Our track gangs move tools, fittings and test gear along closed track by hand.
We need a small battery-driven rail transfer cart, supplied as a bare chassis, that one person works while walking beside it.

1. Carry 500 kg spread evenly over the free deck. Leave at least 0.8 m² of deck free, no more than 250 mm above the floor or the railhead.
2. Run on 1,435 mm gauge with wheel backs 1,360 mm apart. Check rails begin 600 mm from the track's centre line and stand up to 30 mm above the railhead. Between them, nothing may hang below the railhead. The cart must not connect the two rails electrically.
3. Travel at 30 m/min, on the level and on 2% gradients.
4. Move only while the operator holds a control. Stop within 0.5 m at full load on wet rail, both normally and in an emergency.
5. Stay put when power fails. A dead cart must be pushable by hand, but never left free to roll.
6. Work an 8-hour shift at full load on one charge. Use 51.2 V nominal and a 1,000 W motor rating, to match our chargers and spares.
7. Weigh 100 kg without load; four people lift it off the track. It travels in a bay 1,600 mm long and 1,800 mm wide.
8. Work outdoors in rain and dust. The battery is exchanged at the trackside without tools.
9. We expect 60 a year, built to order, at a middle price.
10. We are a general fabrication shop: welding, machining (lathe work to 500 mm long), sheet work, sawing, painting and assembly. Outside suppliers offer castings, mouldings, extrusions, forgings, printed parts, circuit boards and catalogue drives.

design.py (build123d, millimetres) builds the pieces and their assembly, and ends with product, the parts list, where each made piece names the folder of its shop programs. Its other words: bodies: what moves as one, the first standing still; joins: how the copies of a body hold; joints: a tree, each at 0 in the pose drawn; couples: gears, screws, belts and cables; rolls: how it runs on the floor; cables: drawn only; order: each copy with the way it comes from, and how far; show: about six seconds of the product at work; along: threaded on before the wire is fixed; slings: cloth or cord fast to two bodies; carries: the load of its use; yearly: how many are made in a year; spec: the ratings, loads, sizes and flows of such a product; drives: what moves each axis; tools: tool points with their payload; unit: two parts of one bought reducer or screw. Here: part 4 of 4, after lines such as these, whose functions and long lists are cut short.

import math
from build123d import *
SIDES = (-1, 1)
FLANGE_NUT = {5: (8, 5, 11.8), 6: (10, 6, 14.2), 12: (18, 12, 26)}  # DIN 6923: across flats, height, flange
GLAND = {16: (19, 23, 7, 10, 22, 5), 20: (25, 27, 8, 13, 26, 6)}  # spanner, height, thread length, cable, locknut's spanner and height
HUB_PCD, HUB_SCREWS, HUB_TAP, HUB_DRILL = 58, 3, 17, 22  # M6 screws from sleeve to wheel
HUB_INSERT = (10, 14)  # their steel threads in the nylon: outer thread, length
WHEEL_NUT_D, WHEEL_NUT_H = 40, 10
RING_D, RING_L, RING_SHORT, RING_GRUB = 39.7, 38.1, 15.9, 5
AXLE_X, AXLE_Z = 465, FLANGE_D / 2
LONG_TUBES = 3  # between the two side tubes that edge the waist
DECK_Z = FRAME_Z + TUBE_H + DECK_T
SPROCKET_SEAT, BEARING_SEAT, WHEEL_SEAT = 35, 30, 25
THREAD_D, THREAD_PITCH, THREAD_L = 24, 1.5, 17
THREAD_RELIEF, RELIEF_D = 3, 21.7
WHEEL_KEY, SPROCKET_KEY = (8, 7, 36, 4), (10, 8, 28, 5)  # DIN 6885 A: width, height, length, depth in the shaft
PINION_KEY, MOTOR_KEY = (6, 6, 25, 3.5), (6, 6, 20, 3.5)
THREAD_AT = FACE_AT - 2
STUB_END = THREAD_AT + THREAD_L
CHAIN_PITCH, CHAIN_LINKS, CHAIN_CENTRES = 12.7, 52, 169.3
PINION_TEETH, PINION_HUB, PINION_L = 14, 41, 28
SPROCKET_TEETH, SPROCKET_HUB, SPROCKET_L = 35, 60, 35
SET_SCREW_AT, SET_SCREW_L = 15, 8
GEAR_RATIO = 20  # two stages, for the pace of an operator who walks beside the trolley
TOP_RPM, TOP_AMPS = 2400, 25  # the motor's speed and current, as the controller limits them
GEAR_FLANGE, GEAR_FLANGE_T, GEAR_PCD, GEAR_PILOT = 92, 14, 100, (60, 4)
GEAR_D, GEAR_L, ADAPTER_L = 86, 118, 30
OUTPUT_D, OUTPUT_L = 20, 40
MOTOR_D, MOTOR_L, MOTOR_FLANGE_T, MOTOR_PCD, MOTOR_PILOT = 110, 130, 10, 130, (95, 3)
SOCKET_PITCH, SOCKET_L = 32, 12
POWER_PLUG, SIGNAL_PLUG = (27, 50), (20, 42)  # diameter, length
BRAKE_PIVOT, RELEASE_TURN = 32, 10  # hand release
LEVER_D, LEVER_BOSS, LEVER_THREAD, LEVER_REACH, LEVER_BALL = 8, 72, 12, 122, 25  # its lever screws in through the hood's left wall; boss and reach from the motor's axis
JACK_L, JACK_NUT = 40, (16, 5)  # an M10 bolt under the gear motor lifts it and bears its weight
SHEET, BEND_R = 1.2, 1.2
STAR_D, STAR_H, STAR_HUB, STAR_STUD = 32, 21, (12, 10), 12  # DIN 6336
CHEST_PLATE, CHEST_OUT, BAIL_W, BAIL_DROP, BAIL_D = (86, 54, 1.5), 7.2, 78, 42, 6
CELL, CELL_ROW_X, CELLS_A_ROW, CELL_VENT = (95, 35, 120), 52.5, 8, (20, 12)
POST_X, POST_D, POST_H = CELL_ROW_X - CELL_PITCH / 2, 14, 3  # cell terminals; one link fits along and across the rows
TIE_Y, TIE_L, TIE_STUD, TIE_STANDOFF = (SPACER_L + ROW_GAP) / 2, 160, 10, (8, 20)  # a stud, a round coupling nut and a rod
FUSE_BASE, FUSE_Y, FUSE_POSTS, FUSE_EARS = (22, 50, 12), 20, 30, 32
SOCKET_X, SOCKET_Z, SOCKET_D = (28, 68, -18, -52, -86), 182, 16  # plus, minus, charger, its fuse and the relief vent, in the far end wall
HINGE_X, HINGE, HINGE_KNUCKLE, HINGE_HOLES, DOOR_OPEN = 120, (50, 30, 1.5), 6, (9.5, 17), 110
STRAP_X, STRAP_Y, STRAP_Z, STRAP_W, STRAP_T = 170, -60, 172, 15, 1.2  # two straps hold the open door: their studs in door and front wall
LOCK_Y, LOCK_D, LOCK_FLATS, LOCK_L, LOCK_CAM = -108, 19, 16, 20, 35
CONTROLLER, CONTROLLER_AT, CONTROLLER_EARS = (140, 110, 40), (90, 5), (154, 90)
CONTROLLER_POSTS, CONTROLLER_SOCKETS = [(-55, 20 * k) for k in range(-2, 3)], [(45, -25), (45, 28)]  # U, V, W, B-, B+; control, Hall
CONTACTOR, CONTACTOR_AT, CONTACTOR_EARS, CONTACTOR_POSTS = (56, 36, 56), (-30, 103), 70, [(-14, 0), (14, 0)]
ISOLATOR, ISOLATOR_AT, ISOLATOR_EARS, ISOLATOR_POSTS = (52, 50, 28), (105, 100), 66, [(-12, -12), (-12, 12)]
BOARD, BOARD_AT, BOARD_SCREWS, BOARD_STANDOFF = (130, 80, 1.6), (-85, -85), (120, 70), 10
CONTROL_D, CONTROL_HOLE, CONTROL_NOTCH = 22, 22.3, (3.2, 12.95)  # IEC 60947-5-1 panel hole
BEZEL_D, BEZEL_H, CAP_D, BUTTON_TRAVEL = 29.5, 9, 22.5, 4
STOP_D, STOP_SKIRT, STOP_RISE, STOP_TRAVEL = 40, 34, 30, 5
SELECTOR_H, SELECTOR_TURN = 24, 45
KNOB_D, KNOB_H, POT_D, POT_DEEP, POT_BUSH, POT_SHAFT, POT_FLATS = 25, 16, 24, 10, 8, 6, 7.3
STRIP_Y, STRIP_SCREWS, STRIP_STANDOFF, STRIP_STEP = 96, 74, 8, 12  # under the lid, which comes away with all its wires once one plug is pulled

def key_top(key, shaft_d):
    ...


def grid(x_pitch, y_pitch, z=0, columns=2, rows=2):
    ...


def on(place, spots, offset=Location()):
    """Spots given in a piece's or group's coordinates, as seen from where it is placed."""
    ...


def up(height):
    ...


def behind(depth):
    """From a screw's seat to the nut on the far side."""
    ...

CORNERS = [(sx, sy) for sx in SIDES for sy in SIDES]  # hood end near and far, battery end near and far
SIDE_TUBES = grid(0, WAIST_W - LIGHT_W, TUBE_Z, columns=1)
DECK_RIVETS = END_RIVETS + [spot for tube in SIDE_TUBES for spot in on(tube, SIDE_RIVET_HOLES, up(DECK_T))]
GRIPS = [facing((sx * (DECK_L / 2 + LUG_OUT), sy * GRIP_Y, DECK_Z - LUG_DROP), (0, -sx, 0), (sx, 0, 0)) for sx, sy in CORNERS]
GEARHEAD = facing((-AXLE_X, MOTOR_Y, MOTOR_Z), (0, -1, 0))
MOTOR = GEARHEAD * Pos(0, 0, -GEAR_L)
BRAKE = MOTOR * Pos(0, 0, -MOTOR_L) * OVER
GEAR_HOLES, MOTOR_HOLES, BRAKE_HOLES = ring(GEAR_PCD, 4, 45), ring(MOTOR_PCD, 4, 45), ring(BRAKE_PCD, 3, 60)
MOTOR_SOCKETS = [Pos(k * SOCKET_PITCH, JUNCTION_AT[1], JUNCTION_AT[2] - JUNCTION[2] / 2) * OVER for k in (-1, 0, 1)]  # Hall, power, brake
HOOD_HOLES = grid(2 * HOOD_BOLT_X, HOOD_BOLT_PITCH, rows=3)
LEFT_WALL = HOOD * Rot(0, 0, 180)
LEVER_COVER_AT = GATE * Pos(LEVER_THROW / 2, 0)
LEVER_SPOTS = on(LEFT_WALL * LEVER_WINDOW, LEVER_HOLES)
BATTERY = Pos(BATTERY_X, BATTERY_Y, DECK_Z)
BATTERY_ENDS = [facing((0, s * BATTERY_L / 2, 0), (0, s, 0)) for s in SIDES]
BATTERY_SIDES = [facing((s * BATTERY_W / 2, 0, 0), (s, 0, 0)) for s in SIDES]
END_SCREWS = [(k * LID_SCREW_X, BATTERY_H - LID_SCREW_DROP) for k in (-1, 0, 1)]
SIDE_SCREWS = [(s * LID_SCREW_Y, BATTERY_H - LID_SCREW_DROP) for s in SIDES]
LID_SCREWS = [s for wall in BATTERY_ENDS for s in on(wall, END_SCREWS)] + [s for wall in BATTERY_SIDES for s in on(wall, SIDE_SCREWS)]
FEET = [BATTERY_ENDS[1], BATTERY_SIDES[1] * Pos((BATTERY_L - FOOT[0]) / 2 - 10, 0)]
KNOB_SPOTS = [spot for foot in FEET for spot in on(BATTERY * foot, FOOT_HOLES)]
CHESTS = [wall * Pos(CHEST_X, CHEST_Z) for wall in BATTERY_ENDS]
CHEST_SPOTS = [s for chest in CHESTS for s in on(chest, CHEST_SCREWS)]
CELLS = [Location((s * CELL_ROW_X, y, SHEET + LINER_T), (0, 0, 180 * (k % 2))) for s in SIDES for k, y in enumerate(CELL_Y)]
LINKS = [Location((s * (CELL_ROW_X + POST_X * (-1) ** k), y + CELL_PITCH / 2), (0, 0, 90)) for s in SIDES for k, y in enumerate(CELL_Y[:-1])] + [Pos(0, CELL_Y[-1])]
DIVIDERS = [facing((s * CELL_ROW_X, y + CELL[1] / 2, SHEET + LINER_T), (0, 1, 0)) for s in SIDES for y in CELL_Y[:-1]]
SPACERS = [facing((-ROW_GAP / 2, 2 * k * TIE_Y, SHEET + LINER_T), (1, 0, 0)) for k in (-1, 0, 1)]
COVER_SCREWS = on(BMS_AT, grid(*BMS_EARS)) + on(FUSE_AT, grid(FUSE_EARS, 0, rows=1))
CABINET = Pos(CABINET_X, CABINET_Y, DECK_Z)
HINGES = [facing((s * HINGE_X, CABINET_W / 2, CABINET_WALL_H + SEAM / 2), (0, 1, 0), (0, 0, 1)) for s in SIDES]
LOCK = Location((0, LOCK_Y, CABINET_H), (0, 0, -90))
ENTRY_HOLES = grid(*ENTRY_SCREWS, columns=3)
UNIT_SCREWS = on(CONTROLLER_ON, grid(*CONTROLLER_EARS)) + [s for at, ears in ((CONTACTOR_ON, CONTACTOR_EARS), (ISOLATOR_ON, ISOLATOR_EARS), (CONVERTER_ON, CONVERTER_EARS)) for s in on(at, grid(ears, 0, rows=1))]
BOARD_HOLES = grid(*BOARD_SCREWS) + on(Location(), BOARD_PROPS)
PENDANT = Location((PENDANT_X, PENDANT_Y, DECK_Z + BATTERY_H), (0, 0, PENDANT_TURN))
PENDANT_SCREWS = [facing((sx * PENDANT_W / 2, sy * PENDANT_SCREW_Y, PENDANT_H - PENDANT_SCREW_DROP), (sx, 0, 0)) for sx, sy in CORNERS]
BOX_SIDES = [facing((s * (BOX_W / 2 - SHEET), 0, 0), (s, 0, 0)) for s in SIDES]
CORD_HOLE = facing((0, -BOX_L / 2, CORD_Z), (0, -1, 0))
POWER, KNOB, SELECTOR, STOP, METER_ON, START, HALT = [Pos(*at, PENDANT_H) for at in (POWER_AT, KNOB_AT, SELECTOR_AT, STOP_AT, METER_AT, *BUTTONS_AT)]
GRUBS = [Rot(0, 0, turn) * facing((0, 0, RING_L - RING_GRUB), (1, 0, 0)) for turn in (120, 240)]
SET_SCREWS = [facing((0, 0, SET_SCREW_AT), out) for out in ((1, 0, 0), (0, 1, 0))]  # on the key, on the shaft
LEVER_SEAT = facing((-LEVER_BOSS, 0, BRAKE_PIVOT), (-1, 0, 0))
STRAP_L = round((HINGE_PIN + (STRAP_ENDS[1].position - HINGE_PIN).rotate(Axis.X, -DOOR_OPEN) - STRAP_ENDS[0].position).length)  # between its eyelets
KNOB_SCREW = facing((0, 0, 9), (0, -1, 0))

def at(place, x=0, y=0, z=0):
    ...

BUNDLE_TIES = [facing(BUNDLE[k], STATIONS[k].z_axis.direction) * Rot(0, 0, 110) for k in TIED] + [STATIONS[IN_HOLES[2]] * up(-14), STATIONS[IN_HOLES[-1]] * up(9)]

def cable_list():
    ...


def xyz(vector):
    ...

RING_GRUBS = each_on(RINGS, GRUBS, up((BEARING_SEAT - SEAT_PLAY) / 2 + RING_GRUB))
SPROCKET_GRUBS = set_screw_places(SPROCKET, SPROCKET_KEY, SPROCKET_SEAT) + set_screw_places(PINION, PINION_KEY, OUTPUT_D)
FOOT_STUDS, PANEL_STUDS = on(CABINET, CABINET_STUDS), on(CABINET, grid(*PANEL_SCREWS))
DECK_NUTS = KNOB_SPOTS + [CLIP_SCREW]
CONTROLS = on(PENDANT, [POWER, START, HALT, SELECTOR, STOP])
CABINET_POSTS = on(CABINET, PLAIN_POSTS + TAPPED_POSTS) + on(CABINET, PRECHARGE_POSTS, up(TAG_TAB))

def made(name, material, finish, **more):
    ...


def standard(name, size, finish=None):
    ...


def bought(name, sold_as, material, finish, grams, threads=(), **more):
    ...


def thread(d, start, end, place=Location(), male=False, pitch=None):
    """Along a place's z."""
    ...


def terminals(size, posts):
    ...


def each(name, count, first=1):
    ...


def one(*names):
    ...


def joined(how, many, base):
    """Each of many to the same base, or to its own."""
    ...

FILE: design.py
def put(names, way=(0, 0, 1), travel=60):
    return {"put": names, "from": xyz(Vector(way)), "travel": travel}


def fitted(name, places, travel, first=1, way=1):
    """Steps that bring copies in along their own z, one step for each direction."""
    steps = {}
    for copy, place in zip(each(name, len(places), first), places):
        steps.setdefault(tuple(xyz(place.z_axis.direction * way)), []).append(copy)
    return [put(names, direction, travel) for direction, names in steps.items()]


def group(name, way, travel, *steps):
    """Built aside, then brought in as one."""
    return [{"group": name, "steps": list(steps)}, put([f"@{name}"], way, travel)]


def hinge(name, carrier, place, axis=(0, 0, 1), kind="hinge", **more):
    return {"name": name, "type": kind, "on": carrier, "moves": name, "at": xyz(place.position), "axis": xyz(at(place, *axis) - place.position), **more}


BELOW, LEFT, RIGHT, NEAR, FAR = (0, 0, -1), (-1, 0, 0), (1, 0, 0), (0, -1, 0), (0, 1, 0)
ALUMINIUM_TUBE, ALUMINIUM_SHEET, STEEL_SHEET, AXLE_STEEL = "aluminium 6061-T6", "aluminium 5052-H32", "steel DC01", "structural steel S355"
BARE, BLUE, BLACK, DARK, PALE, GREY, BLACKENED = "aluminium", "#0b3f9e paint", "black paint", "#3a3835 paint", "#b9c4b8 paint", "#b8b7bd paint", "blackened steel"
PILLOW_BLOCK = "cast pillow block bearing UCP206, 30 mm shaft, lip seals"
MOTOR_UNIT = "brushless DC motor 48 V 1000 W, 3000 rpm, 3.2 N m, 6.4 N m peak, frame 110, Hall sensors, IP54"
GEAR_UNIT = f"planetary gearbox {GEAR_RATIO}:1, two stages, size 90, 90 N m, 180 N m in an emergency stop, 3 kN radial, keyed 19 input, keyed 20 output"
BRAKE_UNIT = "spring-applied brake 8 N m, 24 V, bore 19, 103 x 49.8, flange, with spring-return hand release, tapped M8 for a lever, and its switch"
CHEST_UNIT, HINGE_UNIT, LOCK_UNIT = "folding chest handle 86 x 54, sprung, 90 degree stop", "cabinet hinge 50 x 30 x 1.5, holes for M3", "quarter-turn cabinet lock, sealed, barrel 19 x 20, flat cam 35"
POT_UNIT = "rotary potentiometer 24 mm, 5k linear, round shaft 6, M8 with flats, IP65 with shaft and panel seals"
SMALL_GLAND_UNIT, LARGE_GLAND_UNIT = "black nylon dome gland M16 x 1.5 for 5 to 10 mm cable", "black nylon dome gland M20 x 1.5 for 7 to 13 mm cable"
CONTROL_UNITS = [("Power button", "cap", "metal-bezel push button operator 22 mm, IP65, latching, 1 NO", "black plastic"),
                 ("Start button", "cap", "metal-bezel push button operator 22 mm, IP65, spring return, 1 NO", "#12351f plastic"),
                 ("Halt button", "cap", "metal-bezel push button operator 22 mm, IP65, spring return, 1 NC", "#4a1410 plastic"),
                 ("Direction switch", "handle", "metal-bezel selector switch operator 22 mm, IP65, 3 positions, spring return to centre from both sides, 2 NO", "black plastic"),
                 ("Emergency stop", "head", "metal-bezel emergency stop operator 22 mm, IP65, low 40 mm head, latching, 2 NC", "#d8230f plastic")]
POLES = {2: "Two", 3: "Three", 4: "Four", 6: "Six", 8: "Eight", 12: "Twelve"}
STUB_THREAD = [thread(THREAD_D, THREAD_AT + THREAD_RELIEF, STUB_END, male=True, pitch=THREAD_PITCH)]


def flange_nut(name, d, grams):
    return bought(name, f"serrated flange nut M{d}, class 8, zinc plated, DIN 6923", "steel", "zinc steel", grams, [thread(d, 0, FLANGE_NUT[d][1])])


def flange_bolt(name, d, length, grams):
    return bought(name, f"serrated hex flange bolt M{d} x {length}, class 8.8, zinc plated, DIN 6921", "steel", "zinc steel", grams, [thread(d, 0, -length, male=True)])


def parallel_key(name, key):
    return bought(name, "parallel key DIN6885 A {} x {} x {}, steel C45".format(*key), "steel C45", "bright steel", round(0.0075 * key[0] * key[1] * key[2]))


def sprocket(name, teeth, bore, key, hub, grams):
    holes = [thread(6, hub / 2, seat, spot) for spot, seat in zip(SET_SCREWS, (key_top(key, bore), bore / 2))]
    return bought(name, f"sprocket 08B-1, {teeth} teeth, bore {bore}, keyway {key[0]}, hardened teeth", "steel C45", BLACKENED, grams, holes)


def round_plug(name, sold_as, plug, finish, grams):
    return bought(name, sold_as, "PA6 with brass contacts", finish, grams, [thread(plug[0] - 4, 2, SOCKET_L, pitch=1)])


def panel_socket(name, sold_as):
    return bought(name, sold_as, "PA6 with brass contacts", "black plastic", 18, [thread(SOCKET_D, 0, -10, male=True, pitch=1), thread(SOCKET_D, 3, 3 + SOCKET_L, male=True, pitch=1)])


PIECES = [
    made("Deck", ALUMINIUM_SHEET, BARE), made("Bearing pad", ALUMINIUM_SHEET, BARE), made("Chain baffle", ALUMINIUM_SHEET, BARE), made("Handle lug", ALUMINIUM_SHEET, BARE),
    *[made(name, ALUMINIUM_TUBE, BARE) for name in ("Hood cross tube", "Cross tube", "Hood end tube", "End tube", "Ear tube", "Side tube", "Long tube", "Bay tube", "Crush sleeve", "Hood sleeve", "Motor bearer", "Handle grip")],
    made("Drive tube", AXLE_STEEL, DARK), made("Axle tube", AXLE_STEEL, DARK), made("Drive stub", AXLE_STEEL, DARK, threads=STUB_THREAD), made("Axle stub", AXLE_STEEL, DARK, threads=STUB_THREAD),
    made("Wheel", "PA6", "#ddd5bc plastic"), made("Hub sleeve", "steel C45", BLACKENED),
    made("Motor bracket", "mild steel S235", DARK), made("Gusset", "mild steel S235", DARK),
    *[made(name, ALUMINIUM_SHEET, BLUE) for name in ("Hood", "Hood side", "Hood lever side", "Lever cover")],
    *[made(name, ALUMINIUM_SHEET, BLACK) for name in ("Chain guard", "Guard side")],
    *[made(name, STEEL_SHEET, BLACK) for name in ("Battery case", "Battery side", "Battery foot", "Battery lid")],
    *[made(name, "PP", "white plastic") for name in ("Cell divider", "Row spacer", "Tie sleeve")], made("Cell liner", "foam", "black foam"), made("End pad", "foam", "black foam"), made("Side pad", "foam", "black foam"),
    made("Cell cover", "phenolic laminate", "brown plastic"), made("Cell link", "copper", "copper"),
    *[made(name, ALUMINIUM_SHEET, PALE) for name in ("Cabinet body", "Cabinet entry end", "Cabinet end", "Gland plate", "Door")],
    *[made(name, "foam", "black foam") for name in ("Lid gasket", "Entry gasket", "Door gasket", "Box gasket", "Meter gasket")],
    made("Mounting plate", ALUMINIUM_SHEET, BARE), made("Interlock board", "FR4", "green plastic"),
    *[made(name, ALUMINIUM_SHEET, GREY) for name in ("Button box", "Button box side", "Button box lid", "Cord bridge")],

    bought("Deck rivet", "blind rivet 4.8 x 10, dome, aluminium, grip 4 to 6", "aluminium AlMg3.5", "dark grey paint", 1.2, set=True), standard("Deck clinch nut", "CLINCH M6"),
    bought("Pillow block housing", PILLOW_BLOCK, "cast iron", DARK, 990),
    bought("Pillow block outer ring", PILLOW_BLOCK, "bearing steel 100Cr6 with rubber seals", "bright steel", 170),
    bought("Pillow block inner ring", PILLOW_BLOCK, "bearing steel 100Cr6", "bright steel", 140, [thread(6, RING_D / 2, BEARING_SEAT / 2, spot) for spot in GRUBS]),
    standard("Bearing set screw", f"ISO4026 M6x{RING_GRUB}"), standard("Bearing washer", "ISO7089 M12", BLACKENED), standard("Bearing bolt", "ISO4017 M12x80", BLACKENED),
    flange_nut("Bearing nut", 12, 22), standard("Hub screw", "ISO4762 M6x20"), parallel_key("Wheel key", WHEEL_KEY),
    bought("Hub insert", "screw-in threaded insert M6, outer thread M10 x 14", "steel", "zinc steel", 4.5, [thread(HUB_INSERT[0], 0, HUB_INSERT[1], male=True), thread(6, 0, HUB_INSERT[1])]),
    bought("Wheel washer", "supporting washer 25 x 42 x 2, hardened", "steel", BLACKENED, 14),
    bought("Wheel nut", "self-locking slotted round nut M24 x 1.5, nylon insert", "steel", BLACKENED, 55, [thread(THREAD_D, 0, WHEEL_NUT_H, pitch=THREAD_PITCH)]),
    parallel_key("Axle sprocket key", SPROCKET_KEY), parallel_key("Motor sprocket key", PINION_KEY), parallel_key("Motor key", MOTOR_KEY),
    sprocket("Axle sprocket", SPROCKET_TEETH, SPROCKET_SEAT, SPROCKET_KEY, SPROCKET_HUB, 1190), sprocket("Motor sprocket", PINION_TEETH, OUTPUT_D, PINION_KEY, PINION_HUB, 260),
    standard("Sprocket set screw", f"ISO4026 M6x{SET_SCREW_L}"), bought("Chain", f"roller chain 08B-1, simplex, {CHAIN_LINKS} pitches, with a connecting link", "steel", BLACKENED, 455),
    flange_bolt("Bracket bolt", 10, 25, 30), flange_bolt("Gearhead bolt", 8, 20, 17), standard("Jack bolt", f"ISO4017 M10x{JACK_L}"), standard("Jack nut", "ISO4035 M10"),
    bought("Gearhead case", GEAR_UNIT, "steel and aluminium", "aluminium", 2180, [thread(8, 0, -GEAR_FLANGE_T, spot) for spot in GEAR_HOLES] + [thread(8, -GEAR_L, 20 - GEAR_L, spot) for spot in MOTOR_HOLES]),
    bought("Gearhead output", GEAR_UNIT, "steel", "bright steel", 1460), bought("Gearhead input", GEAR_UNIT, "steel", "bright steel", 310),
    bought("Motor case", MOTOR_UNIT, "aluminium", "black paint", 1350, [thread(5, 0, -13, behind(MOTOR_L) * spot) for spot in BRAKE_HOLES]
           + [thread(plug[0] - 4, 0, SOCKET_L, spot, True, 1) for spot, plug in zip(MOTOR_SOCKETS, (SIGNAL_PLUG, POWER_PLUG, SIGNAL_PLUG))]),
    bought("Motor stator", MOTOR_UNIT, "electrical steel and copper", "copper", 2200), bought("Motor rotor", MOTOR_UNIT, "steel and magnets", "bright steel", 1500),
    bought("Motor bearing", MOTOR_UNIT, "bearing steel 100Cr6", "bright steel", 69), bought("Hall sensor board", MOTOR_UNIT, "FR4", "green plastic", 12),
    standard("Motor screw", "ISO4762 M8x25"), standard("Brake screw", "ISO4762 M5x60"),
    bought("Brake body", BRAKE_UNIT, "steel and copper", "zinc steel", 1439), bought("Brake armature", BRAKE_UNIT, "steel", "zinc steel", 348),
    bought("Brake disc", BRAKE_UNIT, "friction lining on a steel hub", "dark grey plastic", 144), bought("Brake release", BRAKE_UNIT, "steel", "zinc steel", 60, [thread(LEVER_D, 0, -LEVER_THREAD - 2, LEVER_SEAT)]),
    bought("Brake lever", "gear lever handle M8 with ball knob 25", "steel with a plastic knob", "black plastic", 30, [thread(LEVER_D, 0, -LEVER_THREAD, male=True)]),
    round_plug("Motor power plug", "circular plug M23 x 1, 3 poles 50 A, keyed", POWER_PLUG, "nickel", 70),
    round_plug("Hall plug", "circular plug M16 x 1, 6 poles 5 A, keyed", SIGNAL_PLUG, "nickel", 25), round_plug("Brake plug", "circular plug M16 x 1, 4 poles 5 A, keyed", SIGNAL_PLUG, "nickel", 25),
    bought("Deck grommet", "push-in rubber grommet 40 x 32 for a 3 mm panel", "rubber", "black rubber", 7),
    bought("Cable tie", "cable tie 4.8 x 200, nylon, 220 N", "PA6", "black plastic", 1, flexible=True),
    bought("Cable clip", "rubber-lined P-clip 25 x 15, M6, DIN 3016", "steel and rubber", "black rubber", 14), standard("Clip screw", "ISO4017 M6x12"),
    standard("Hood bolt", "ISO4017 M6x20", BLUE), standard("Guard bolt", "ISO4017 M6x16"), standard("Lever cover clinch nut", "CLINCH M4"), standard("Lever cover screw", "ISO7045 M4x6"),

    standard("Lid clinch nut", "CLINCH M4"), standard("Lid screw", "ISO7045 M4x6"), standard("Foot stud", "STUD M5x12"), flange_nut("Foot nut", 5, 2.2),
    bought("Battery knob", "star knob 32, M6x12 stud, DIN 6336", "PA6-GF30 with a steel stud", "black plastic", 15, [thread(6, 0, -STAR_STUD, male=True)]),

    bought("Battery handle plate", CHEST_UNIT, "steel", BLACK, 70), bought("Battery handle bail", CHEST_UNIT, "steel with a rubber grip", BLACK, 55),
    standard("Handle clinch nut", "CLINCH M5"), standard("Handle screw", "ISO7380 M5x6", BLACKENED),
    bought("Cell", "prismatic LiFePO4 cell 3.2 V 40 Ah, 95 x 35 x 120, M6 terminals", "lithium iron phosphate in an aluminium can", "#2c6fc4 plastic", 760,
           [thread(6, POST_H, POST_H - 8, spot) for spot in grid(2 * POST_X, 0, CELL[2], rows=1)]),
    standard("Tie stud", f"STUD M5x{TIE_STUD}"), bought("Tie standoff", "round coupling nut M5, 8 x 20", "steel", "zinc steel", 5, [thread(5, 0, TIE_STANDOFF[1])]),
    standard("Tie rod", f"ROD M5x{TIE_L}"), flange_nut("Tie nut", 5, 2.2),
    bought("Pack lug", "tube cable lug 6 mm2, M6, angled 90 degrees", "copper", "tin", 4), bought("Cable lug", "tube cable lug 6 mm2, M6", "copper", "tin", 4),
    standard("Cell screw", "ISO7380 M6x8"), standard("Cover screw", "ISO7045 M4x12"), standard("Fuse screw", "ISO7380 M6x10"),
    bought("Thermistor", "NTC thermistor 10k, surface probe", "epoxy", "black plastic", 0.15),
    bought("Battery management board", "BMS protection board 16S LiFePO4 51.2 V 60 A, common port, balancing, thermistor input, cased", "FR4 in an aluminium case", "#b02020 paint", 190),
    bought("Fuse holder", "MIDI fuse holder 70 V 100 A, M6", "PA6-GF30", "black plastic", 25, [thread(6, FUSE_BASE[2], FUSE_BASE[2] - 10, spot) for spot in grid(0, FUSE_POSTS, columns=1)]),
    bought("Main fuse", "MIDI fuse 50 A 70 V", "copper", "red plastic", 5),
    *[piece for pole, coding, colour in (("Plus", "A", "red"), ("Minus", "B", "black")) for piece in (
        panel_socket(f"{pole} socket", f"single-pole panel socket M16, 60 A, coding {coding}, touch-proof, sealed"),
        round_plug(f"{pole} plug", f"single-pole cable plug M16, 60 A, coding {coding}, touch-proof", SIGNAL_PLUG, f"{colour} plastic", 25))],
    panel_socket("Charging socket", "circular panel socket M16, 2 poles 10 A, keyed, sealed"),
    bought("Charging fuse", "sealed panel fuse holder M16 with a ceramic fuse 6.3 x 32, 10 A 125 V DC", "PA6 with brass contacts", "black plastic", 16, [thread(SOCKET_D, 0, -10, male=True, pitch=1)]),
    bought("Relief vent", "pressure relief vent M16 x 1 with a breathing membrane, opens at 0.1 bar, IP67", "PA6", "black plastic", 4, [thread(SOCKET_D, 0, -10, male=True, pitch=1)]),
    bought("Charging socket cap", "screw cap M16 x 1 for a circular socket", "PA6", "black plastic", 2, [thread(SOCKET_D, 0, SOCKET_L, pitch=1)]),
    bought("Socket nut", "panel nut M16 x 1, 19 across flats", "brass", "nickel", 4, [thread(SOCKET_D, 0, 4, pitch=1)]),

    standard("Entry clinch nut", "CLINCH M4"), standard("Entry screw", "ISO7045 M4x8"), standard("Bonding screw", "ISO7045 M4x8"),
    *[piece for size, d, unit in (("Small", 16, SMALL_GLAND_UNIT), ("Large", 20, LARGE_GLAND_UNIT)) for piece in (
        bought(f"{size} gland", unit, "PA6", "black plastic", d / 2.5, [thread(d, 0, -GLAND[d][2], male=True, pitch=1.5)]),
        bought(f"{size} gland nut", f"gland locknut M{d} x 1.5, nylon", "PA6", "black plastic", d / 10, [thread(d, 0, GLAND[d][5], pitch=1.5)]))],
    bought("Hinge wall leaf", HINGE_UNIT, "steel", "zinc steel", 15), bought("Hinge door leaf", HINGE_UNIT, "steel", "zinc steel", 12),
    standard("Hinge clinch nut", "CLINCH M3"), standard("Hinge screw", "ISO7045 M3x6"),
    bought("Door strap", f"polyester webbing strap {STRAP_W} wide, {STRAP_L} between two eyelets, 800 N", "fabric", "black fabric", 8),
    standard("Strap stud", "STUD M5x10", PALE), flange_nut("Strap nut", 5, 2.2),
    bought("Lock barrel", LOCK_UNIT, "zinc", "chrome", 20, [thread(LOCK_D, 0, -LOCK_L, male=True, pitch=1)]), bought("Lock plug", LOCK_UNIT, "zinc", "chrome", 18),
    bought("Lock cam", LOCK_UNIT, "steel", "zinc steel", 11), bought("Lock nut", "panel nut M19 x 1, 22 across flats", "steel", "zinc steel", 3, [thread(LOCK_D, 0, 3, pitch=1)]),
    standard("Plate stud", "STUD M5x20"), bought("Plate standoff", "aluminium spacer for M5, 10 x 9", "aluminium", "aluminium", 1.3), flange_nut("Plate nut", 5, 2.2),
    standard("Unit clinch nut", "CLINCH M4"), standard("Unit screw", "ISO7045 M4x8"),
    bought("Motor controller", f"brushless motor controller 48 V, 25 A rated, 50 A peak, closed speed loop, limits set to {TOP_RPM} rpm and {TOP_AMPS} A, logic on a separate key input, bus 1000 uF, contactor output after precharge, regenerative ramp to rest in neutral, Hall and brake control, brake on at overvoltage, no start unless in neutral", "electronics in an aluminium case", "aluminium", 800, terminals(CONTROLLER, CONTROLLER_POSTS)),
    bought("Contactor", "DC contactor 100 A 48 V, coil 24 V 10 W", "PA6-GF30 and copper", "black plastic", 260, terminals(CONTACTOR, CONTACTOR_POSTS)),
    bought("Precharge resistor", "precharge resistor 1k 5 W with M6 ring tags", "ceramic", "white plastic", 7),
    bought("Isolator", "manual reset isolating breaker 60 A 48 V", "PA6-GF30 and copper", "black plastic", 110, terminals(ISOLATOR, ISOLATOR_POSTS)),
    bought("Converter", "DC-DC converter 48 V to 24 V, 3 A, common minus, fused input, potted", "electronics in an aluminium case", "aluminium", 210),
    bought("Converter fuse", "in-line fuse holder with a ceramic fuse 5 x 20, 3.15 A 125 V DC", "PA6 with brass contacts", "black plastic", 4),
    bought("Ring terminal", "insulated ring terminal 1 mm2, M6", "copper", "tin", 1), standard("Terminal screw", "ISO7380 M6x8"),
    standard("Board standoff", f"STANDOFF M3x{BOARD_STANDOFF}"), standard("Board screw", "ISO7045 M3x6"),
    *[bought(f"{POLES[n]}-pole header", f"pluggable terminal block header, {n} poles, pitch 5.08, 12 A", "PA6 with brass contacts", "green plastic", 0.5 * n) for n in (2, 3, 4, 8, 12)],
    *[bought(f"{POLES[n]}-pole plug", f"pluggable terminal block plug with hood, {n} poles, pitch 5.08, 12 A, coded to its header", "PA6 with brass contacts", "green plastic", 2 * n) for n in POLES],

    standard("Box clinch nut", "CLINCH M4"), standard("Box screw", "ISO7045 M4x6", GREY),
    bought("Cord grommet", "push-in sealing grommet 16 for a 1.2 mm panel, grips 7 to 10 mm cable, IP67", "rubber", "black rubber", 1.2),
    bought("Cord clamp", "strain relief cord grip, ribbed saddle for 10 mm cable, two M4 holes 22 apart", "PA6-GF30", "black plastic", 6),
    standard("Cord clinch nut", "CLINCH M4"), standard("Cord clamp screw", "ISO7045 M4x20"),
    bought("Strip standoff", f"blind self-clinching standoff M3 x {STRIP_STANDOFF}", "steel", GREY, 0.6, [thread(3, 0, 2 - STRIP_STANDOFF)]), standard("Strip screw", "ISO7045 M3x6"),
    bought("Terminal strip", "feed-through terminal strip with header, 12 poles, pitch 5.08, 12 A", "PA6 with brass contacts", "green plastic", 28),
    *[piece for name, part, unit, colour in CONTROL_UNITS for piece in (
        bought(f"{name} barrel", unit, "zinc", "chrome", 30, [thread(CONTROL_D, -1, -12, male=True, pitch=1)]), bought(f"{name} {part}", unit, "PA6", colour, 6))],
    bought("Control nut", "fixing ring M22 x 1 for 22 mm controls", "PA6", "black plastic", 2, [thread(CONTROL_D, -SHEET, -SHEET - 5, pitch=1)]),
    bought("Contact blocks", "clip-on carrier with two contact blocks, 24 V 3 A", "PA6 with silver contacts", "dark grey plastic", 25),
    bought("Speed potentiometer", POT_UNIT, "steel", "zinc steel", 14, [thread(POT_BUSH, -SHEET, 5 - SHEET, male=True, pitch=0.75)]), bought("Speed potentiometer shaft", POT_UNIT, "aluminium", "aluminium", 2),
    bought("Potentiometer nut", "panel nut M8 x 0.75, 11 across flats", "brass", "nickel", 1, [thread(POT_BUSH, 0, 2, pitch=0.75)]),
    bought("Speed knob", "fluted control knob 25 mm, bore 6, set screw", "ABS with a brass bush", "black plastic", 9, [thread(3, KNOB_D / 2, POT_SHAFT / 2, KNOB_SCREW)]),
    standard("Knob set screw", "ISO4026 M3x6"), bought("Battery meter", "panel battery meter 48 V 0.3 W, LCD, sealed front", "ABS", "black plastic", 40),
    standard("Meter clinch nut", "CLINCH M3"), standard("Meter screw", "ISO7045 M3x8", BLACKENED),
]

CROSS_TUBES, END_TUBES, STUB_NAMES = one("Hood cross tube", "Cross tube"), one("Hood end tube", "End tube"), ["Drive stub-1", *each("Axle stub", 3)]
WAIST_TUBES = each("Side tube", len(SIDE_TUBES)) + each("Long tube", LONG_TUBES)
AXLE_TUBES, HOOD_SLEEVES, GUARD_SLEEVES = one("Drive tube", "Axle tube"), each("Hood sleeve", len(HOOD_HOLES)), each("Hood sleeve", 2, len(HOOD_HOLES) + 1)
BARRELS, OPERATORS = [f"{name} barrel-1" for name, *_ in CONTROL_UNITS], [f"{name} {part}-1" for name, part, *_ in CONTROL_UNITS]
HEADER_NAMES = one("Two-pole header", "Three-pole header", "Four-pole header", "Eight-pole header", "Twelve-pole header")
PLUG_NAMES = one("Two-pole plug", "Three-pole plug", "Four-pole plug", "Eight-pole plug", "Twelve-pole plug") + ["Eight-pole plug-2", "Six-pole plug-1"]
END_NUTS, SIDE_NUTS = each("Lid clinch nut", 2 * len(END_SCREWS)), each("Lid clinch nut", 2 * len(SIDE_SCREWS), 2 * len(END_SCREWS) + 1)
ENTRY_NUTS = each("Entry clinch nut", len(ENTRY_HOLES) + 1)
JOINS = [
    # Clinch nuts, studs and standoffs are pressed in and hold by their undercut, which is left out
    *[join for tube in CROSS_TUBES for join in joined("weld", WAIST_TUBES, tube)],
    *[join for ends in (CROSS_TUBES, END_TUBES) for name, count in (("Ear tube", 4), ("Bay tube", 2)) for join in joined("weld", each(name, count), ends)],
    *[join for tube in (CROSS_TUBES[0], END_TUBES[0]) for join in joined("weld", each("Motor bearer", 2), tube)],
    *joined("weld", CROSS_TUBES + END_TUBES + each("Ear tube", 4) + WAIST_TUBES + each("Bay tube", 2), "Deck-1"),
    *joined("weld", each("Crush sleeve", 8), each("Ear tube", 4)), *joined("weld", each("Bearing pad", 4), each("Ear tube", 4)),
    *[join for sleeves in (HOOD_SLEEVES, GUARD_SLEEVES) for join in joined("weld", sleeves, [END_TUBES[0], CROSS_TUBES[0]])],
    *[join for tube in (CROSS_TUBES[0], END_TUBES[0]) for join in joined("weld", each("Chain baffle", 2), tube)], *joined("press", each("Deck clinch nut", len(DECK_NUTS)), "Deck-1"),
    *joined("weld", each("Handle lug", 8), END_TUBES), *joined("weld", each("Handle lug", 8), each("Handle grip", 4)),
    *joined("weld", STUB_NAMES, AXLE_TUBES), *joined("press", each("Hub sleeve", 4), each("Wheel", 4)),
    *joined("weld", each("Gusset", 2), "Motor bracket-1"), *joined("weld", one("Hood lever side", "Hood side"), "Hood-1"), *joined("press", each("Lever cover clinch nut", 2), "Hood lever side-1"),
    *joined("weld", each("Guard side", 2), "Chain guard-1"),
    *joined("snap", each("Deck grommet", 2), "Deck-1"), ["Cord grommet-1", "Button box-1", "snap"],
    *joined("weld", each("Battery side", 2) + one("Battery foot"), "Battery case-1"), ["Battery foot-2", "Battery side-2", "weld"],
    *joined("weld", each("Button box side", 2) + one("Cord bridge"), "Button box-1"), *joined("weld", one("Cabinet entry end", "Cabinet end"), "Cabinet body-1"),
    *joined("press", each("Tie stud", 2) + each("Handle clinch nut", 4) + END_NUTS, "Battery case-1"), *joined("press", SIDE_NUTS, each("Battery side", 2)),
    ["Lid gasket-1", "Battery lid-1", "glue"], ["Entry gasket-1", "Cabinet entry end-1", "glue"], *joined("glue", one("Box gasket", "Meter gasket"), "Button box lid-1"),
    *joined("glue", each("End pad", 2), "Battery case-1"), *joined("glue", each("Side pad", 2), each("Battery side", 2)), ["Thermistor-1", "Cell link-10", "glue"],
    *joined("press", each("Foot stud", 4) + each("Plate stud", 4) + each("Hinge clinch nut", 4) + each("Strap stud", 2), "Cabinet body-1"),
    *joined("press", ENTRY_NUTS, "Cabinet entry end-1"), *joined("press", each("Hinge clinch nut", 4, 5) + each("Strap stud", 2, 3), "Door-1"), ["Door gasket-1", "Door-1", "glue"],
    *joined("press", each("Unit clinch nut", len(UNIT_SCREWS)) + each("Board standoff", len(BOARD_HOLES)), "Mounting plate-1"), *joined("solder", HEADER_NAMES, "Interlock board-1"),
    *joined("press", PLUG_NAMES + ["Twelve-pole plug-2"], HEADER_NAMES + one("Motor controller", "Motor controller", "Terminal strip")),
    *joined("press", each("Box clinch nut", 4), each("Button box side", 2)), *joined("press", each("Meter clinch nut", 2) + each("Strip standoff", 2), "Button box lid-1"),
    *joined("press", each("Cord clinch nut", 2), "Cord bridge-1"), *joined("clamp", each("Contact blocks", 5), BARRELS), ["Button box-1", "Battery lid-1", "rests"],
]


def wheelset(k):
    """What turns with an axle."""
    pairs = [copy for name in ("Wheel", "Hub sleeve", "Wheel key", "Wheel washer", "Wheel nut", "Pillow block inner ring") for copy in each(name, 2, 2 * k + 1)]
    hubs = [copy for name in ("Hub insert", "Hub screw") for copy in each(name, 2 * HUB_SCREWS, 2 * HUB_SCREWS * k + 1)]
    return [AXLE_TUBES[k], *STUB_NAMES[2 * k:2 * k + 2], *pairs, *hubs, *each("Bearing set screw", 4, 4 * k + 1)]


def axle_steps(k):
    steps = [put([AXLE_TUBES[k]])] + [put([STUB_NAMES[2 * k + n]], way, 60) for n, way in enumerate((NEAR, FAR))]
    if k == 0:
        steps += [put(one("Axle sprocket key"), travel=15), put(one("Axle sprocket"), NEAR, 290), *fitted("Sprocket set screw", SPROCKET_GRUBS[:2], 20)]
    for n, way in zip((2 * k + 1, 2 * k + 2), (NEAR, FAR)):
        steps += [put([f"Pillow block {part}-{n}" for part in ("housing", "outer ring", "inner ring")], way, 220), *fitted("Bearing set screw", RING_GRUBS[2 * n - 2:2 * n], 7, 2 * n - 1)]
    return group(f"axle {k + 1}", BELOW, 120, *steps)


def wheel_steps(n, way):
    inward = Vector(way) * -1
    inserts, screws = [each(name, HUB_SCREWS, HUB_SCREWS * (n - 1) + 1) for name in ("Hub insert", "Hub screw")]
    return group(f"wheel {n}", way, 140, put([f"Wheel-{n}"]), put(inserts, inward, 50), put([f"Hub sleeve-{n}"], inward, 110), put(screws, inward, 50)) \
        + [put([f"Wheel washer-{n}"], way, 25), put([f"Wheel nut-{n}"], way, 25)]


FRAME_STEPS = [
    put(CROSS_TUBES), put(WAIST_TUBES), put(each("Ear tube", 4)), put(each("Crush sleeve", 8)), put(END_TUBES), put(HOOD_SLEEVES + GUARD_SLEEVES),
    put(each("Bay tube", 2) + each("Motor bearer", 2) + each("Chain baffle", 2)),
    put(one("Deck")), put(each("Bearing pad", 4), BELOW),
    *[step for n, place in enumerate(GRIPS) for step in group(f"handle {n + 1}", place.x_axis.direction, 60, put([f"Handle grip-{n + 1}"]),
                                                              *[put([f"Handle lug-{2 * n + 1 + k}"], place.z_axis.direction * s, 20) for k, s in enumerate((1, -1))])],
    put(each("Deck rivet", len(DECK_RIVETS)), travel=20), put(each("Deck clinch nut", len(DECK_NUTS)), BELOW, 15), put(each("Deck grommet", 2), travel=15),
    *axle_steps(0), *axle_steps(1), put(each("Bearing washer", 8), travel=10), put(each("Bearing bolt", 8), travel=90), put(each("Bearing nut", 8), BELOW, 20),
    put(each("Wheel key", 4), travel=15), *[step for n, (sx, sy) in enumerate(CORNERS) for step in wheel_steps(n + 1, (0, sy, 0))],
]
DRIVE_STEPS = [
    *group("bracket", (0, 0, 1), 40, put(one("Motor bracket")), put(each("Gusset", 2))), put(each("Bracket bolt", 4), travel=40),
    *group("jack", (0, 0, 1), 45, put(one("Jack bolt")), put(one("Jack nut"), BELOW, 40)),
    *group("gear motor", FAR, 70, put(one("Motor case", "Motor stator", "Motor rotor", "Hall sensor board") + each("Motor bearing", 2)), put(each("Motor key", 2), travel=10),
           put(one("Gearhead case", "Gearhead input", "Gearhead output"), NEAR, 50), put(each("Motor screw", 4), FAR, 30),
           put(one("Brake body", "Brake armature", "Brake disc", "Brake release"), FAR, 50), put(each("Brake screw", 3), FAR, 70)),
    put(each("Gearhead bolt", 4), NEAR, 30), put(one("Motor sprocket key"), travel=10), put(one("Motor sprocket"), NEAR, 45), *fitted("Sprocket set screw", SPROCKET_GRUBS[2:], 15, 3),
    {"put": one("Chain"), "in_place": "threaded"},
]
BATTERY_STEPS = [
    *group("battery", (0, 0, 1), 40, put(one("Battery case")), put(each("Tie stud", 2), BELOW, 20),
           *fitted("Handle clinch nut", CHEST_SPOTS, 10, way=-1), *fitted("Lid clinch nut", LID_SCREWS[:len(END_NUTS)], 10, way=-1),
           *[step for n, s in enumerate(SIDES) for step in group(f"battery side {n + 1}", (s, 0, 0), 20, put([f"Battery side-{n + 1}"]), put(SIDE_NUTS[2 * n:2 * n + 2], (-s, 0, 0), 10))],
           *fitted("Battery foot", FEET, 20),
           *[put([f"Battery handle plate-{n + 1}", f"Battery handle bail-{n + 1}"], way, 20) for n, way in enumerate((NEAR, FAR))], *fitted("Handle screw", CHEST_SPOTS, 15),
           put(each("Tie standoff", 2), travel=230), put(one("Cell liner"), travel=230), put(each("Tie rod", 2), travel=230), put(each("Tie sleeve", 2), travel=230), put(each("Row spacer", len(SPACERS)), travel=230),
           *fitted("End pad", BATTERY_ENDS, 20, way=-1), *fitted("Side pad", BATTERY_SIDES, 20, way=-1),
           put(each("Cell", len(CELLS)), travel=230), put(each("Cell divider", len(DIVIDERS)), travel=230),
           put(one("Cell cover"), travel=80), put(each("Tie nut", 2), travel=70), put(each("Cell link", len(LINKS)) + each("Pack lug", 2), travel=70),
           put(each("Cell screw", 2 * len(CELLS)) + one("Thermistor"), travel=75), put(one("Battery management board", "Fuse holder")), put(each("Cover screw", len(COVER_SCREWS)), travel=70),
           put(one("Main fuse")), put(each("Cable lug", 2)), put(each("Fuse screw", 2)),
           put(one("Plus socket", "Minus socket", "Charging socket", "Charging fuse", "Relief vent"), FAR, 45), put(each("Socket nut", len(SOCKET_X)), NEAR, 35), put(one("Charging socket cap"), FAR, 20),
           *group("battery lid", (0, 0, 1), 30, put(one("Battery lid")), put(one("Lid gasket"), BELOW, 25)), *fitted("Lid screw", LID_SCREWS, 15)),
    put(each("Battery knob", len(KNOB_SPOTS)), travel=20),
]
DOOR_PARTS = one("Door", "Door gasket", "Lock barrel", "Lock nut") + each("Hinge clinch nut", 4, 5) + each("Strap stud", 2, 3)
CABINET_STEPS = [
    *group("cabinet", (0, 0, 1), 40, put(one("Cabinet body")), put(each("Foot stud", 4), travel=25), put(each("Plate stud", 4), BELOW, 25), put(each("Hinge clinch nut", 4) + each("Strap stud", 2), NEAR, 15),
           *group("entry end", LEFT, 30, put(one("Cabinet entry end")), put(ENTRY_NUTS, RIGHT, 10)), put(one("Cabinet end"), RIGHT, 30), put(one("Entry gasket"), LEFT, 15),
           put(each("Plate standoff", 4), travel=25),
           *group("panel", (0, 0, 1), 220, put(one("Mounting plate")), put(each("Unit clinch nut", len(UNIT_SCREWS)) + each("Board standoff", len(BOARD_HOLES)), BELOW, 20),
                  put(one("Motor controller", "Contactor", "Isolator", "Converter")), put(each("Unit screw", len(UNIT_SCREWS)), travel=20),
                  *group("board", (0, 0, 1), 20, put(one("Interlock board")), put(HEADER_NAMES, travel=20)), put(each("Board screw", len(BOARD_HOLES)), travel=20)),
           put(each("Plate nut", 4), travel=20),
           *group("entry", LEFT, 25, put(one("Gland plate")), put(each("Small gland", 5) + one("Large gland"), LEFT, 15), put(each("Small gland nut", 5) + one("Large gland nut"), RIGHT, 15)),
           put(each("Entry screw", len(ENTRY_HOLES)) + one("Bonding screw"), LEFT, 15), put(one("Precharge resistor"), travel=20), put(each("Cable lug", len(CABINET_POSTS), 3), travel=20), put(each("Ring terminal", 2), travel=20),
           put(each("Terminal screw", len(CABINET_POSTS)), travel=20), put(PLUG_NAMES + one("Converter fuse"), travel=20),
           {"put": each("Door strap", 2), "in_place": "threaded"}, {"put": each("Strap nut", 2), "path": [[0, 30, 0], [0, 0, 60]]},
           {"group": "door", "steps": [put(one("Door")), put(each("Hinge clinch nut", 4, 5), NEAR, 10), put(each("Strap stud", 2, 3), travel=15), put(one("Door gasket"), BELOW, 25),
                                       put(one("Lock barrel", "Lock plug"), travel=30), put(one("Lock nut"), BELOW, 30), put(one("Lock cam"), BELOW, 15)]},
           {"put": ["@door"], "path": [[0, 10, 0], [0, 0, 40]]},
           {"put": each("Strap nut", 2, 3), "path": [[0, 0, -12], [0, -25, 0], [0, 0, 40]], "aside": {copy: [0, 0, 200] for copy in DOOR_PARTS + one("Lock plug", "Lock cam")}},
           *[put([f"Hinge wall leaf-{n}", f"Hinge door leaf-{n}"], FAR, 15) for n in (1, 2)], put(each("Hinge screw", 8), FAR, 15)),
]
BOX_STEPS = [
    *group("button box", (0, 0, 1), 30, put(one("Button box")), *group("bridge", (0, 0, 1), 100, put(one("Cord bridge")), put(each("Cord clinch nut", 2), BELOW, 25)),
           *fitted("Button box side", on(PENDANT, BOX_SIDES), 20), *fitted("Box clinch nut", on(PENDANT, PENDANT_SCREWS), 10, way=-1),
           *fitted("Cord grommet", [PENDANT * CORD_HOLE], 15), put(one("Cord clamp"), travel=75), put(each("Cord clamp screw", 2), travel=80),
           *group("box lid", (0, 0, 1), 60, put(one("Button box lid")), put(each("Meter clinch nut", 2), BELOW, 20), put(each("Strip standoff", 2), travel=15), put(one("Box gasket"), BELOW, 25),
                  put(one("Meter gasket"), travel=15), put(one("Battery meter"), travel=30), put(each("Meter screw", 2), travel=15),
                  put(one("Terminal strip"), BELOW, 25), put(each("Strip screw", 2), BELOW, 25), put(["Twelve-pole plug-2"], BELOW, 15),
                  *[put([barrel, operator], travel=30) for barrel, operator in zip(BARRELS, OPERATORS)], put(each("Control nut", 5), BELOW, 25), put(each("Contact blocks", 5), BELOW, 15),
                  put(one("Speed potentiometer", "Speed potentiometer shaft"), BELOW, 35), put(one("Potentiometer nut"), travel=20), put(one("Speed knob"), travel=20),
                  *fitted("Knob set screw", [PENDANT * KNOB * KNOB_SCREW], 12)),
           *fitted("Box screw", on(PENDANT, PENDANT_SCREWS), 15)),
]
LAST_STEPS = [
    put(each("Foot nut", len(FOOT_STUDS)), BELOW, 20), put(one("Motor power plug", "Hall plug", "Brake plug"), FAR, 20), put(one("Plus plug", "Minus plug"), FAR, 20),
    {"put": each("Cable tie", len(BUNDLE_TIES)), "in_place": "tied"}, put(one("Cable clip"), travel=35), put(one("Clip screw"), travel=20),
    *group("hood", (0, 0, 1), 190, put(one("Hood")), put(one("Hood lever side"), LEFT, 20), put(one("Hood side"), RIGHT, 20), *fitted("Lever cover clinch nut", LEVER_SPOTS, 10, way=-1),
           *fitted("Lever cover", [LEFT_WALL * LEVER_COVER_AT], 15), *fitted("Lever cover screw", LEVER_SPOTS, 15)),
    put(each("Hood bolt", len(HOOD_HOLES)), travel=65), *group("guard", BELOW, 140, put(one("Chain guard")), put(["Guard side-1"], NEAR, 20), put(["Guard side-2"], FAR, 20)),
    put(each("Guard bolt", 2), BELOW, 25), put(one("Brake lever"), LEFT, 45),
]
OVERALL_RATIO = GEAR_RATIO * SPROCKET_TEETH / PINION_TEETH

product = {
    "name": "Battery rail trolley chassis",
    "yearly": 60,
    "pieces": {name: entry for piece in PIECES for name, entry in piece.items()},
    "bodies": {
        "frame": one("Deck"),
        "drive axle": wheelset(0) + one("Axle sprocket", "Axle sprocket key") + each("Sprocket set screw", 2),
        "idle axle": wheelset(1),
        "gear shaft": one("Gearhead output", "Motor sprocket", "Motor sprocket key") + each("Sprocket set screw", 2, 3),
        "rotor": one("Motor rotor", "Gearhead input", "Brake disc") + each("Motor key", 2),
        "brake release": one("Brake release", "Brake lever"),
        "door": DOOR_PARTS + each("Hinge door leaf", 2) + each("Hinge screw", 4, 5) + each("Strap nut", 2, 3),
        "lock": one("Lock plug", "Lock cam"),
        "near bail": ["Battery handle bail-1"],
        "far bail": ["Battery handle bail-2"],
        **{name.lower(): [operator] for (name, *_), operator in zip(CONTROL_UNITS, OPERATORS)},
        "speed knob": one("Speed potentiometer shaft", "Speed knob", "Knob set screw"),
    },
    "joins": JOINS,
    "joints": [
        hinge("drive axle", "frame", Pos(-AXLE_X, 0, AXLE_Z), FAR),
        hinge("idle axle", "frame", Pos(AXLE_X, 0, AXLE_Z), FAR),
        hinge("gear shaft", "frame", GEARHEAD, BELOW),
        hinge("rotor", "frame", MOTOR, BELOW),
        # Hold to release: the brake's own springs return the lever and close the brake when it is let go. Its armature's stroke of 0.2 has no joint
        hinge("brake release", "frame", BRAKE * up(BRAKE_PIVOT), FAR, range=[0, RELEASE_TURN], holds_by="hand"),
        hinge("door", "frame", CABINET * HINGES[0] * up(HINGE_KNUCKLE / 2), NEAR, range=[0, DOOR_OPEN], after={"lock": 90}, holds_by="hand"),
        hinge("lock", "door", CABINET * LOCK, range=[0, 90], holds_by=one("Lock plug", "Lock barrel")),
        *[hinge(name, "frame", BATTERY * chest * up(CHEST_OUT), LEFT, range=[0, 90], holds_by="hand") for name, chest in zip(("near bail", "far bail"), CHESTS)],
        *[hinge(CONTROL_UNITS[k][0].lower(), "frame", CONTROLS[k], BELOW, "slide", range=[0, travel], holds_by=[OPERATORS[k], BARRELS[k]])
          for k, travel in ((0, BUTTON_TRAVEL), (1, BUTTON_TRAVEL), (2, BUTTON_TRAVEL), (4, STOP_TRAVEL))],
        hinge("direction switch", "frame", CONTROLS[3], range=[-SELECTOR_TURN, SELECTOR_TURN], holds_by=[OPERATORS[3], BARRELS[3]]),
        hinge("speed knob", "frame", PENDANT * KNOB, BELOW, range=[0, 300], holds_by=one("Speed potentiometer shaft", "Speed potentiometer")),
    ],
    "slings": [[strap, "frame", "door"] for strap in each("Door strap", 2)],  # taut when the door is fully open
    "couples": [
        {"follows": "gear shaft", "drive": "drive axle", "between": one("Motor sprocket", "Axle sprocket"), "belt": "Chain-1"},  # 14 teeth to 35
        {"follows": "rotor", "drive": "gear shaft", "ratio": GEAR_RATIO, "between": one("Gearhead input", "Gearhead output"), "unit": True},
    ],
    # Top speed is 30 m/min. The controller's current limit holds the motor to its rated torque, which spares gearhead, keys and chain
    "drives": [{"joint": "drive axle", "by": one("Motor stator", "Motor rotor"), "rated": 144, "peak": 144, "speed": TOP_RPM * 6 / OVERALL_RATIO, "brake": True}],
    "tools": [{"on": "Deck-1", "at": [0, 0, DECK_Z], "payload_kg": 500}],
    # The payload is spread over the free deck, which passes it to the tubes under it
    "carries": [{"on": one("Deck"), "newtons": 4900}],
    "rolls": {"along": [1, 0, 0], "wheels": [["drive axle", *each("Wheel", 2)], ["idle axle", *each("Wheel", 2, 3)]], "driven_by": "drive axle"},
    # Rail 51.2 V, 25 A, wired and fused for 50 A: 16 cells in series > main fuse > plus socket > red lead > isolator > contactor (with its precharge resistor) > controller B+;
    #   back through B-, the black lead, the minus socket and the management board, which has a tap on every link and the thermistor.
    #   The board has one port, so it cuts overcharge by the motor as by the charger; the controller then sees overvoltage, and drops the brake.
    # Charger, 56 V 8 A, which leaves room for braking: charging socket > charging fuse, 10 A > main fuse > cells > management board, on the port of the minus socket.
    # Rail 24 V, 3 A: isolator > in-line fuse, 3.15 A > converter > J1 of the interlock board, fused there > white cord, 12 cores, on J2 > button box.
    # Controller's logic, 24 V 0.1 A: key input on J5, not the bus. It makes the rail 5 V, 20 mA, for the Hall sensors and the speed potentiometer.
    # Precharge: the resistor carries only the bus, 1000 uF and its bleeder of 0.5 mA, which stands within 1 V of the pack 5 s after the isolator is closed.
    # Meter, 51.2 V 6 mA, ahead of contactor and resistor: isolator > in-line fuse > converter's input terminal > red wire > J1 > fuse F2, 0.2 A > white cord.
    # Motor: controller U, V, W > 13 mm cable, 3 x 6 mm2 > power plug. Hall sensors: controller's six-pole socket > 10 mm cable > Hall plug.
    # Brake, 24 V 1 A, and its release switch: relays K3 and K2 > J4 > 10 mm cable, 4 cores > brake plug > motor's terminal box > brake lead.
    # Contactor coil, 24 V 0.4 A: relay K1 or K3 > J3 > coil > J5 > the controller's contactor output.
    # Power button, emergency stop, halt button and the brake's release switch lie in series with K1, which the start button latches. K1 feeds the direction switch, the key input
    #   and the contactor's coil: the controller wakes in neutral, sees its bus charged and closes the contactor, which then stays closed at every stand.
    # Hold to run: the direction switch springs back to neutral. Let go, or on Halt, the controller slows at 0.7 m/s2, and K3 drops the brake on the way.
    #   K3 is held by either direction and falls 0.3 s after it. It keeps key input and contactor on for that time after Halt, and with hands off it opens
    #   the brake's feed whatever the controller does; the brake outholds the motor.
    # The emergency stop's second contact feeds key input, contactor and brake through K1 and K3, and cuts them at once; they stay off until the next start.
    #   Direction and speed pass through J5 to the controller.
    "cables": cable_list(),
    # Screws in tapped holes go in with medium threadlocker
    "order": FRAME_STEPS + DRIVE_STEPS + BATTERY_STEPS + CABINET_STEPS + BOX_STEPS + LAST_STEPS,
    "show": [
        {"move": {"power button": BUTTON_TRAVEL, "speed knob": 180}, "seconds": 0.4},
        {"move": {"start button": BUTTON_TRAVEL}, "seconds": 0.3},
        {"move": {"start button": 0, "direction switch": -SELECTOR_TURN}, "seconds": 0.3},  # held from here
        {"move": {"drive axle": 360}, "seconds": 2.2},
        {"move": {"direction switch": SELECTOR_TURN}, "seconds": 0.4},
        {"move": {"drive axle": 90}, "seconds": 1.8},
        {"move": {"direction switch": 0}, "seconds": 0.2},  # let go, it rolls to rest
        {"move": {"drive axle": 0}, "seconds": 0.5},
        {"move": {"emergency stop": STOP_TRAVEL}, "seconds": 0.4},
    ],
    # A charge outlasts a shift of 8 hours at full load and top speed; watts is the motor's rating, not the mean
    "spec": {"grams": 100000, "volts": 51.2, "watts": 1000},
}
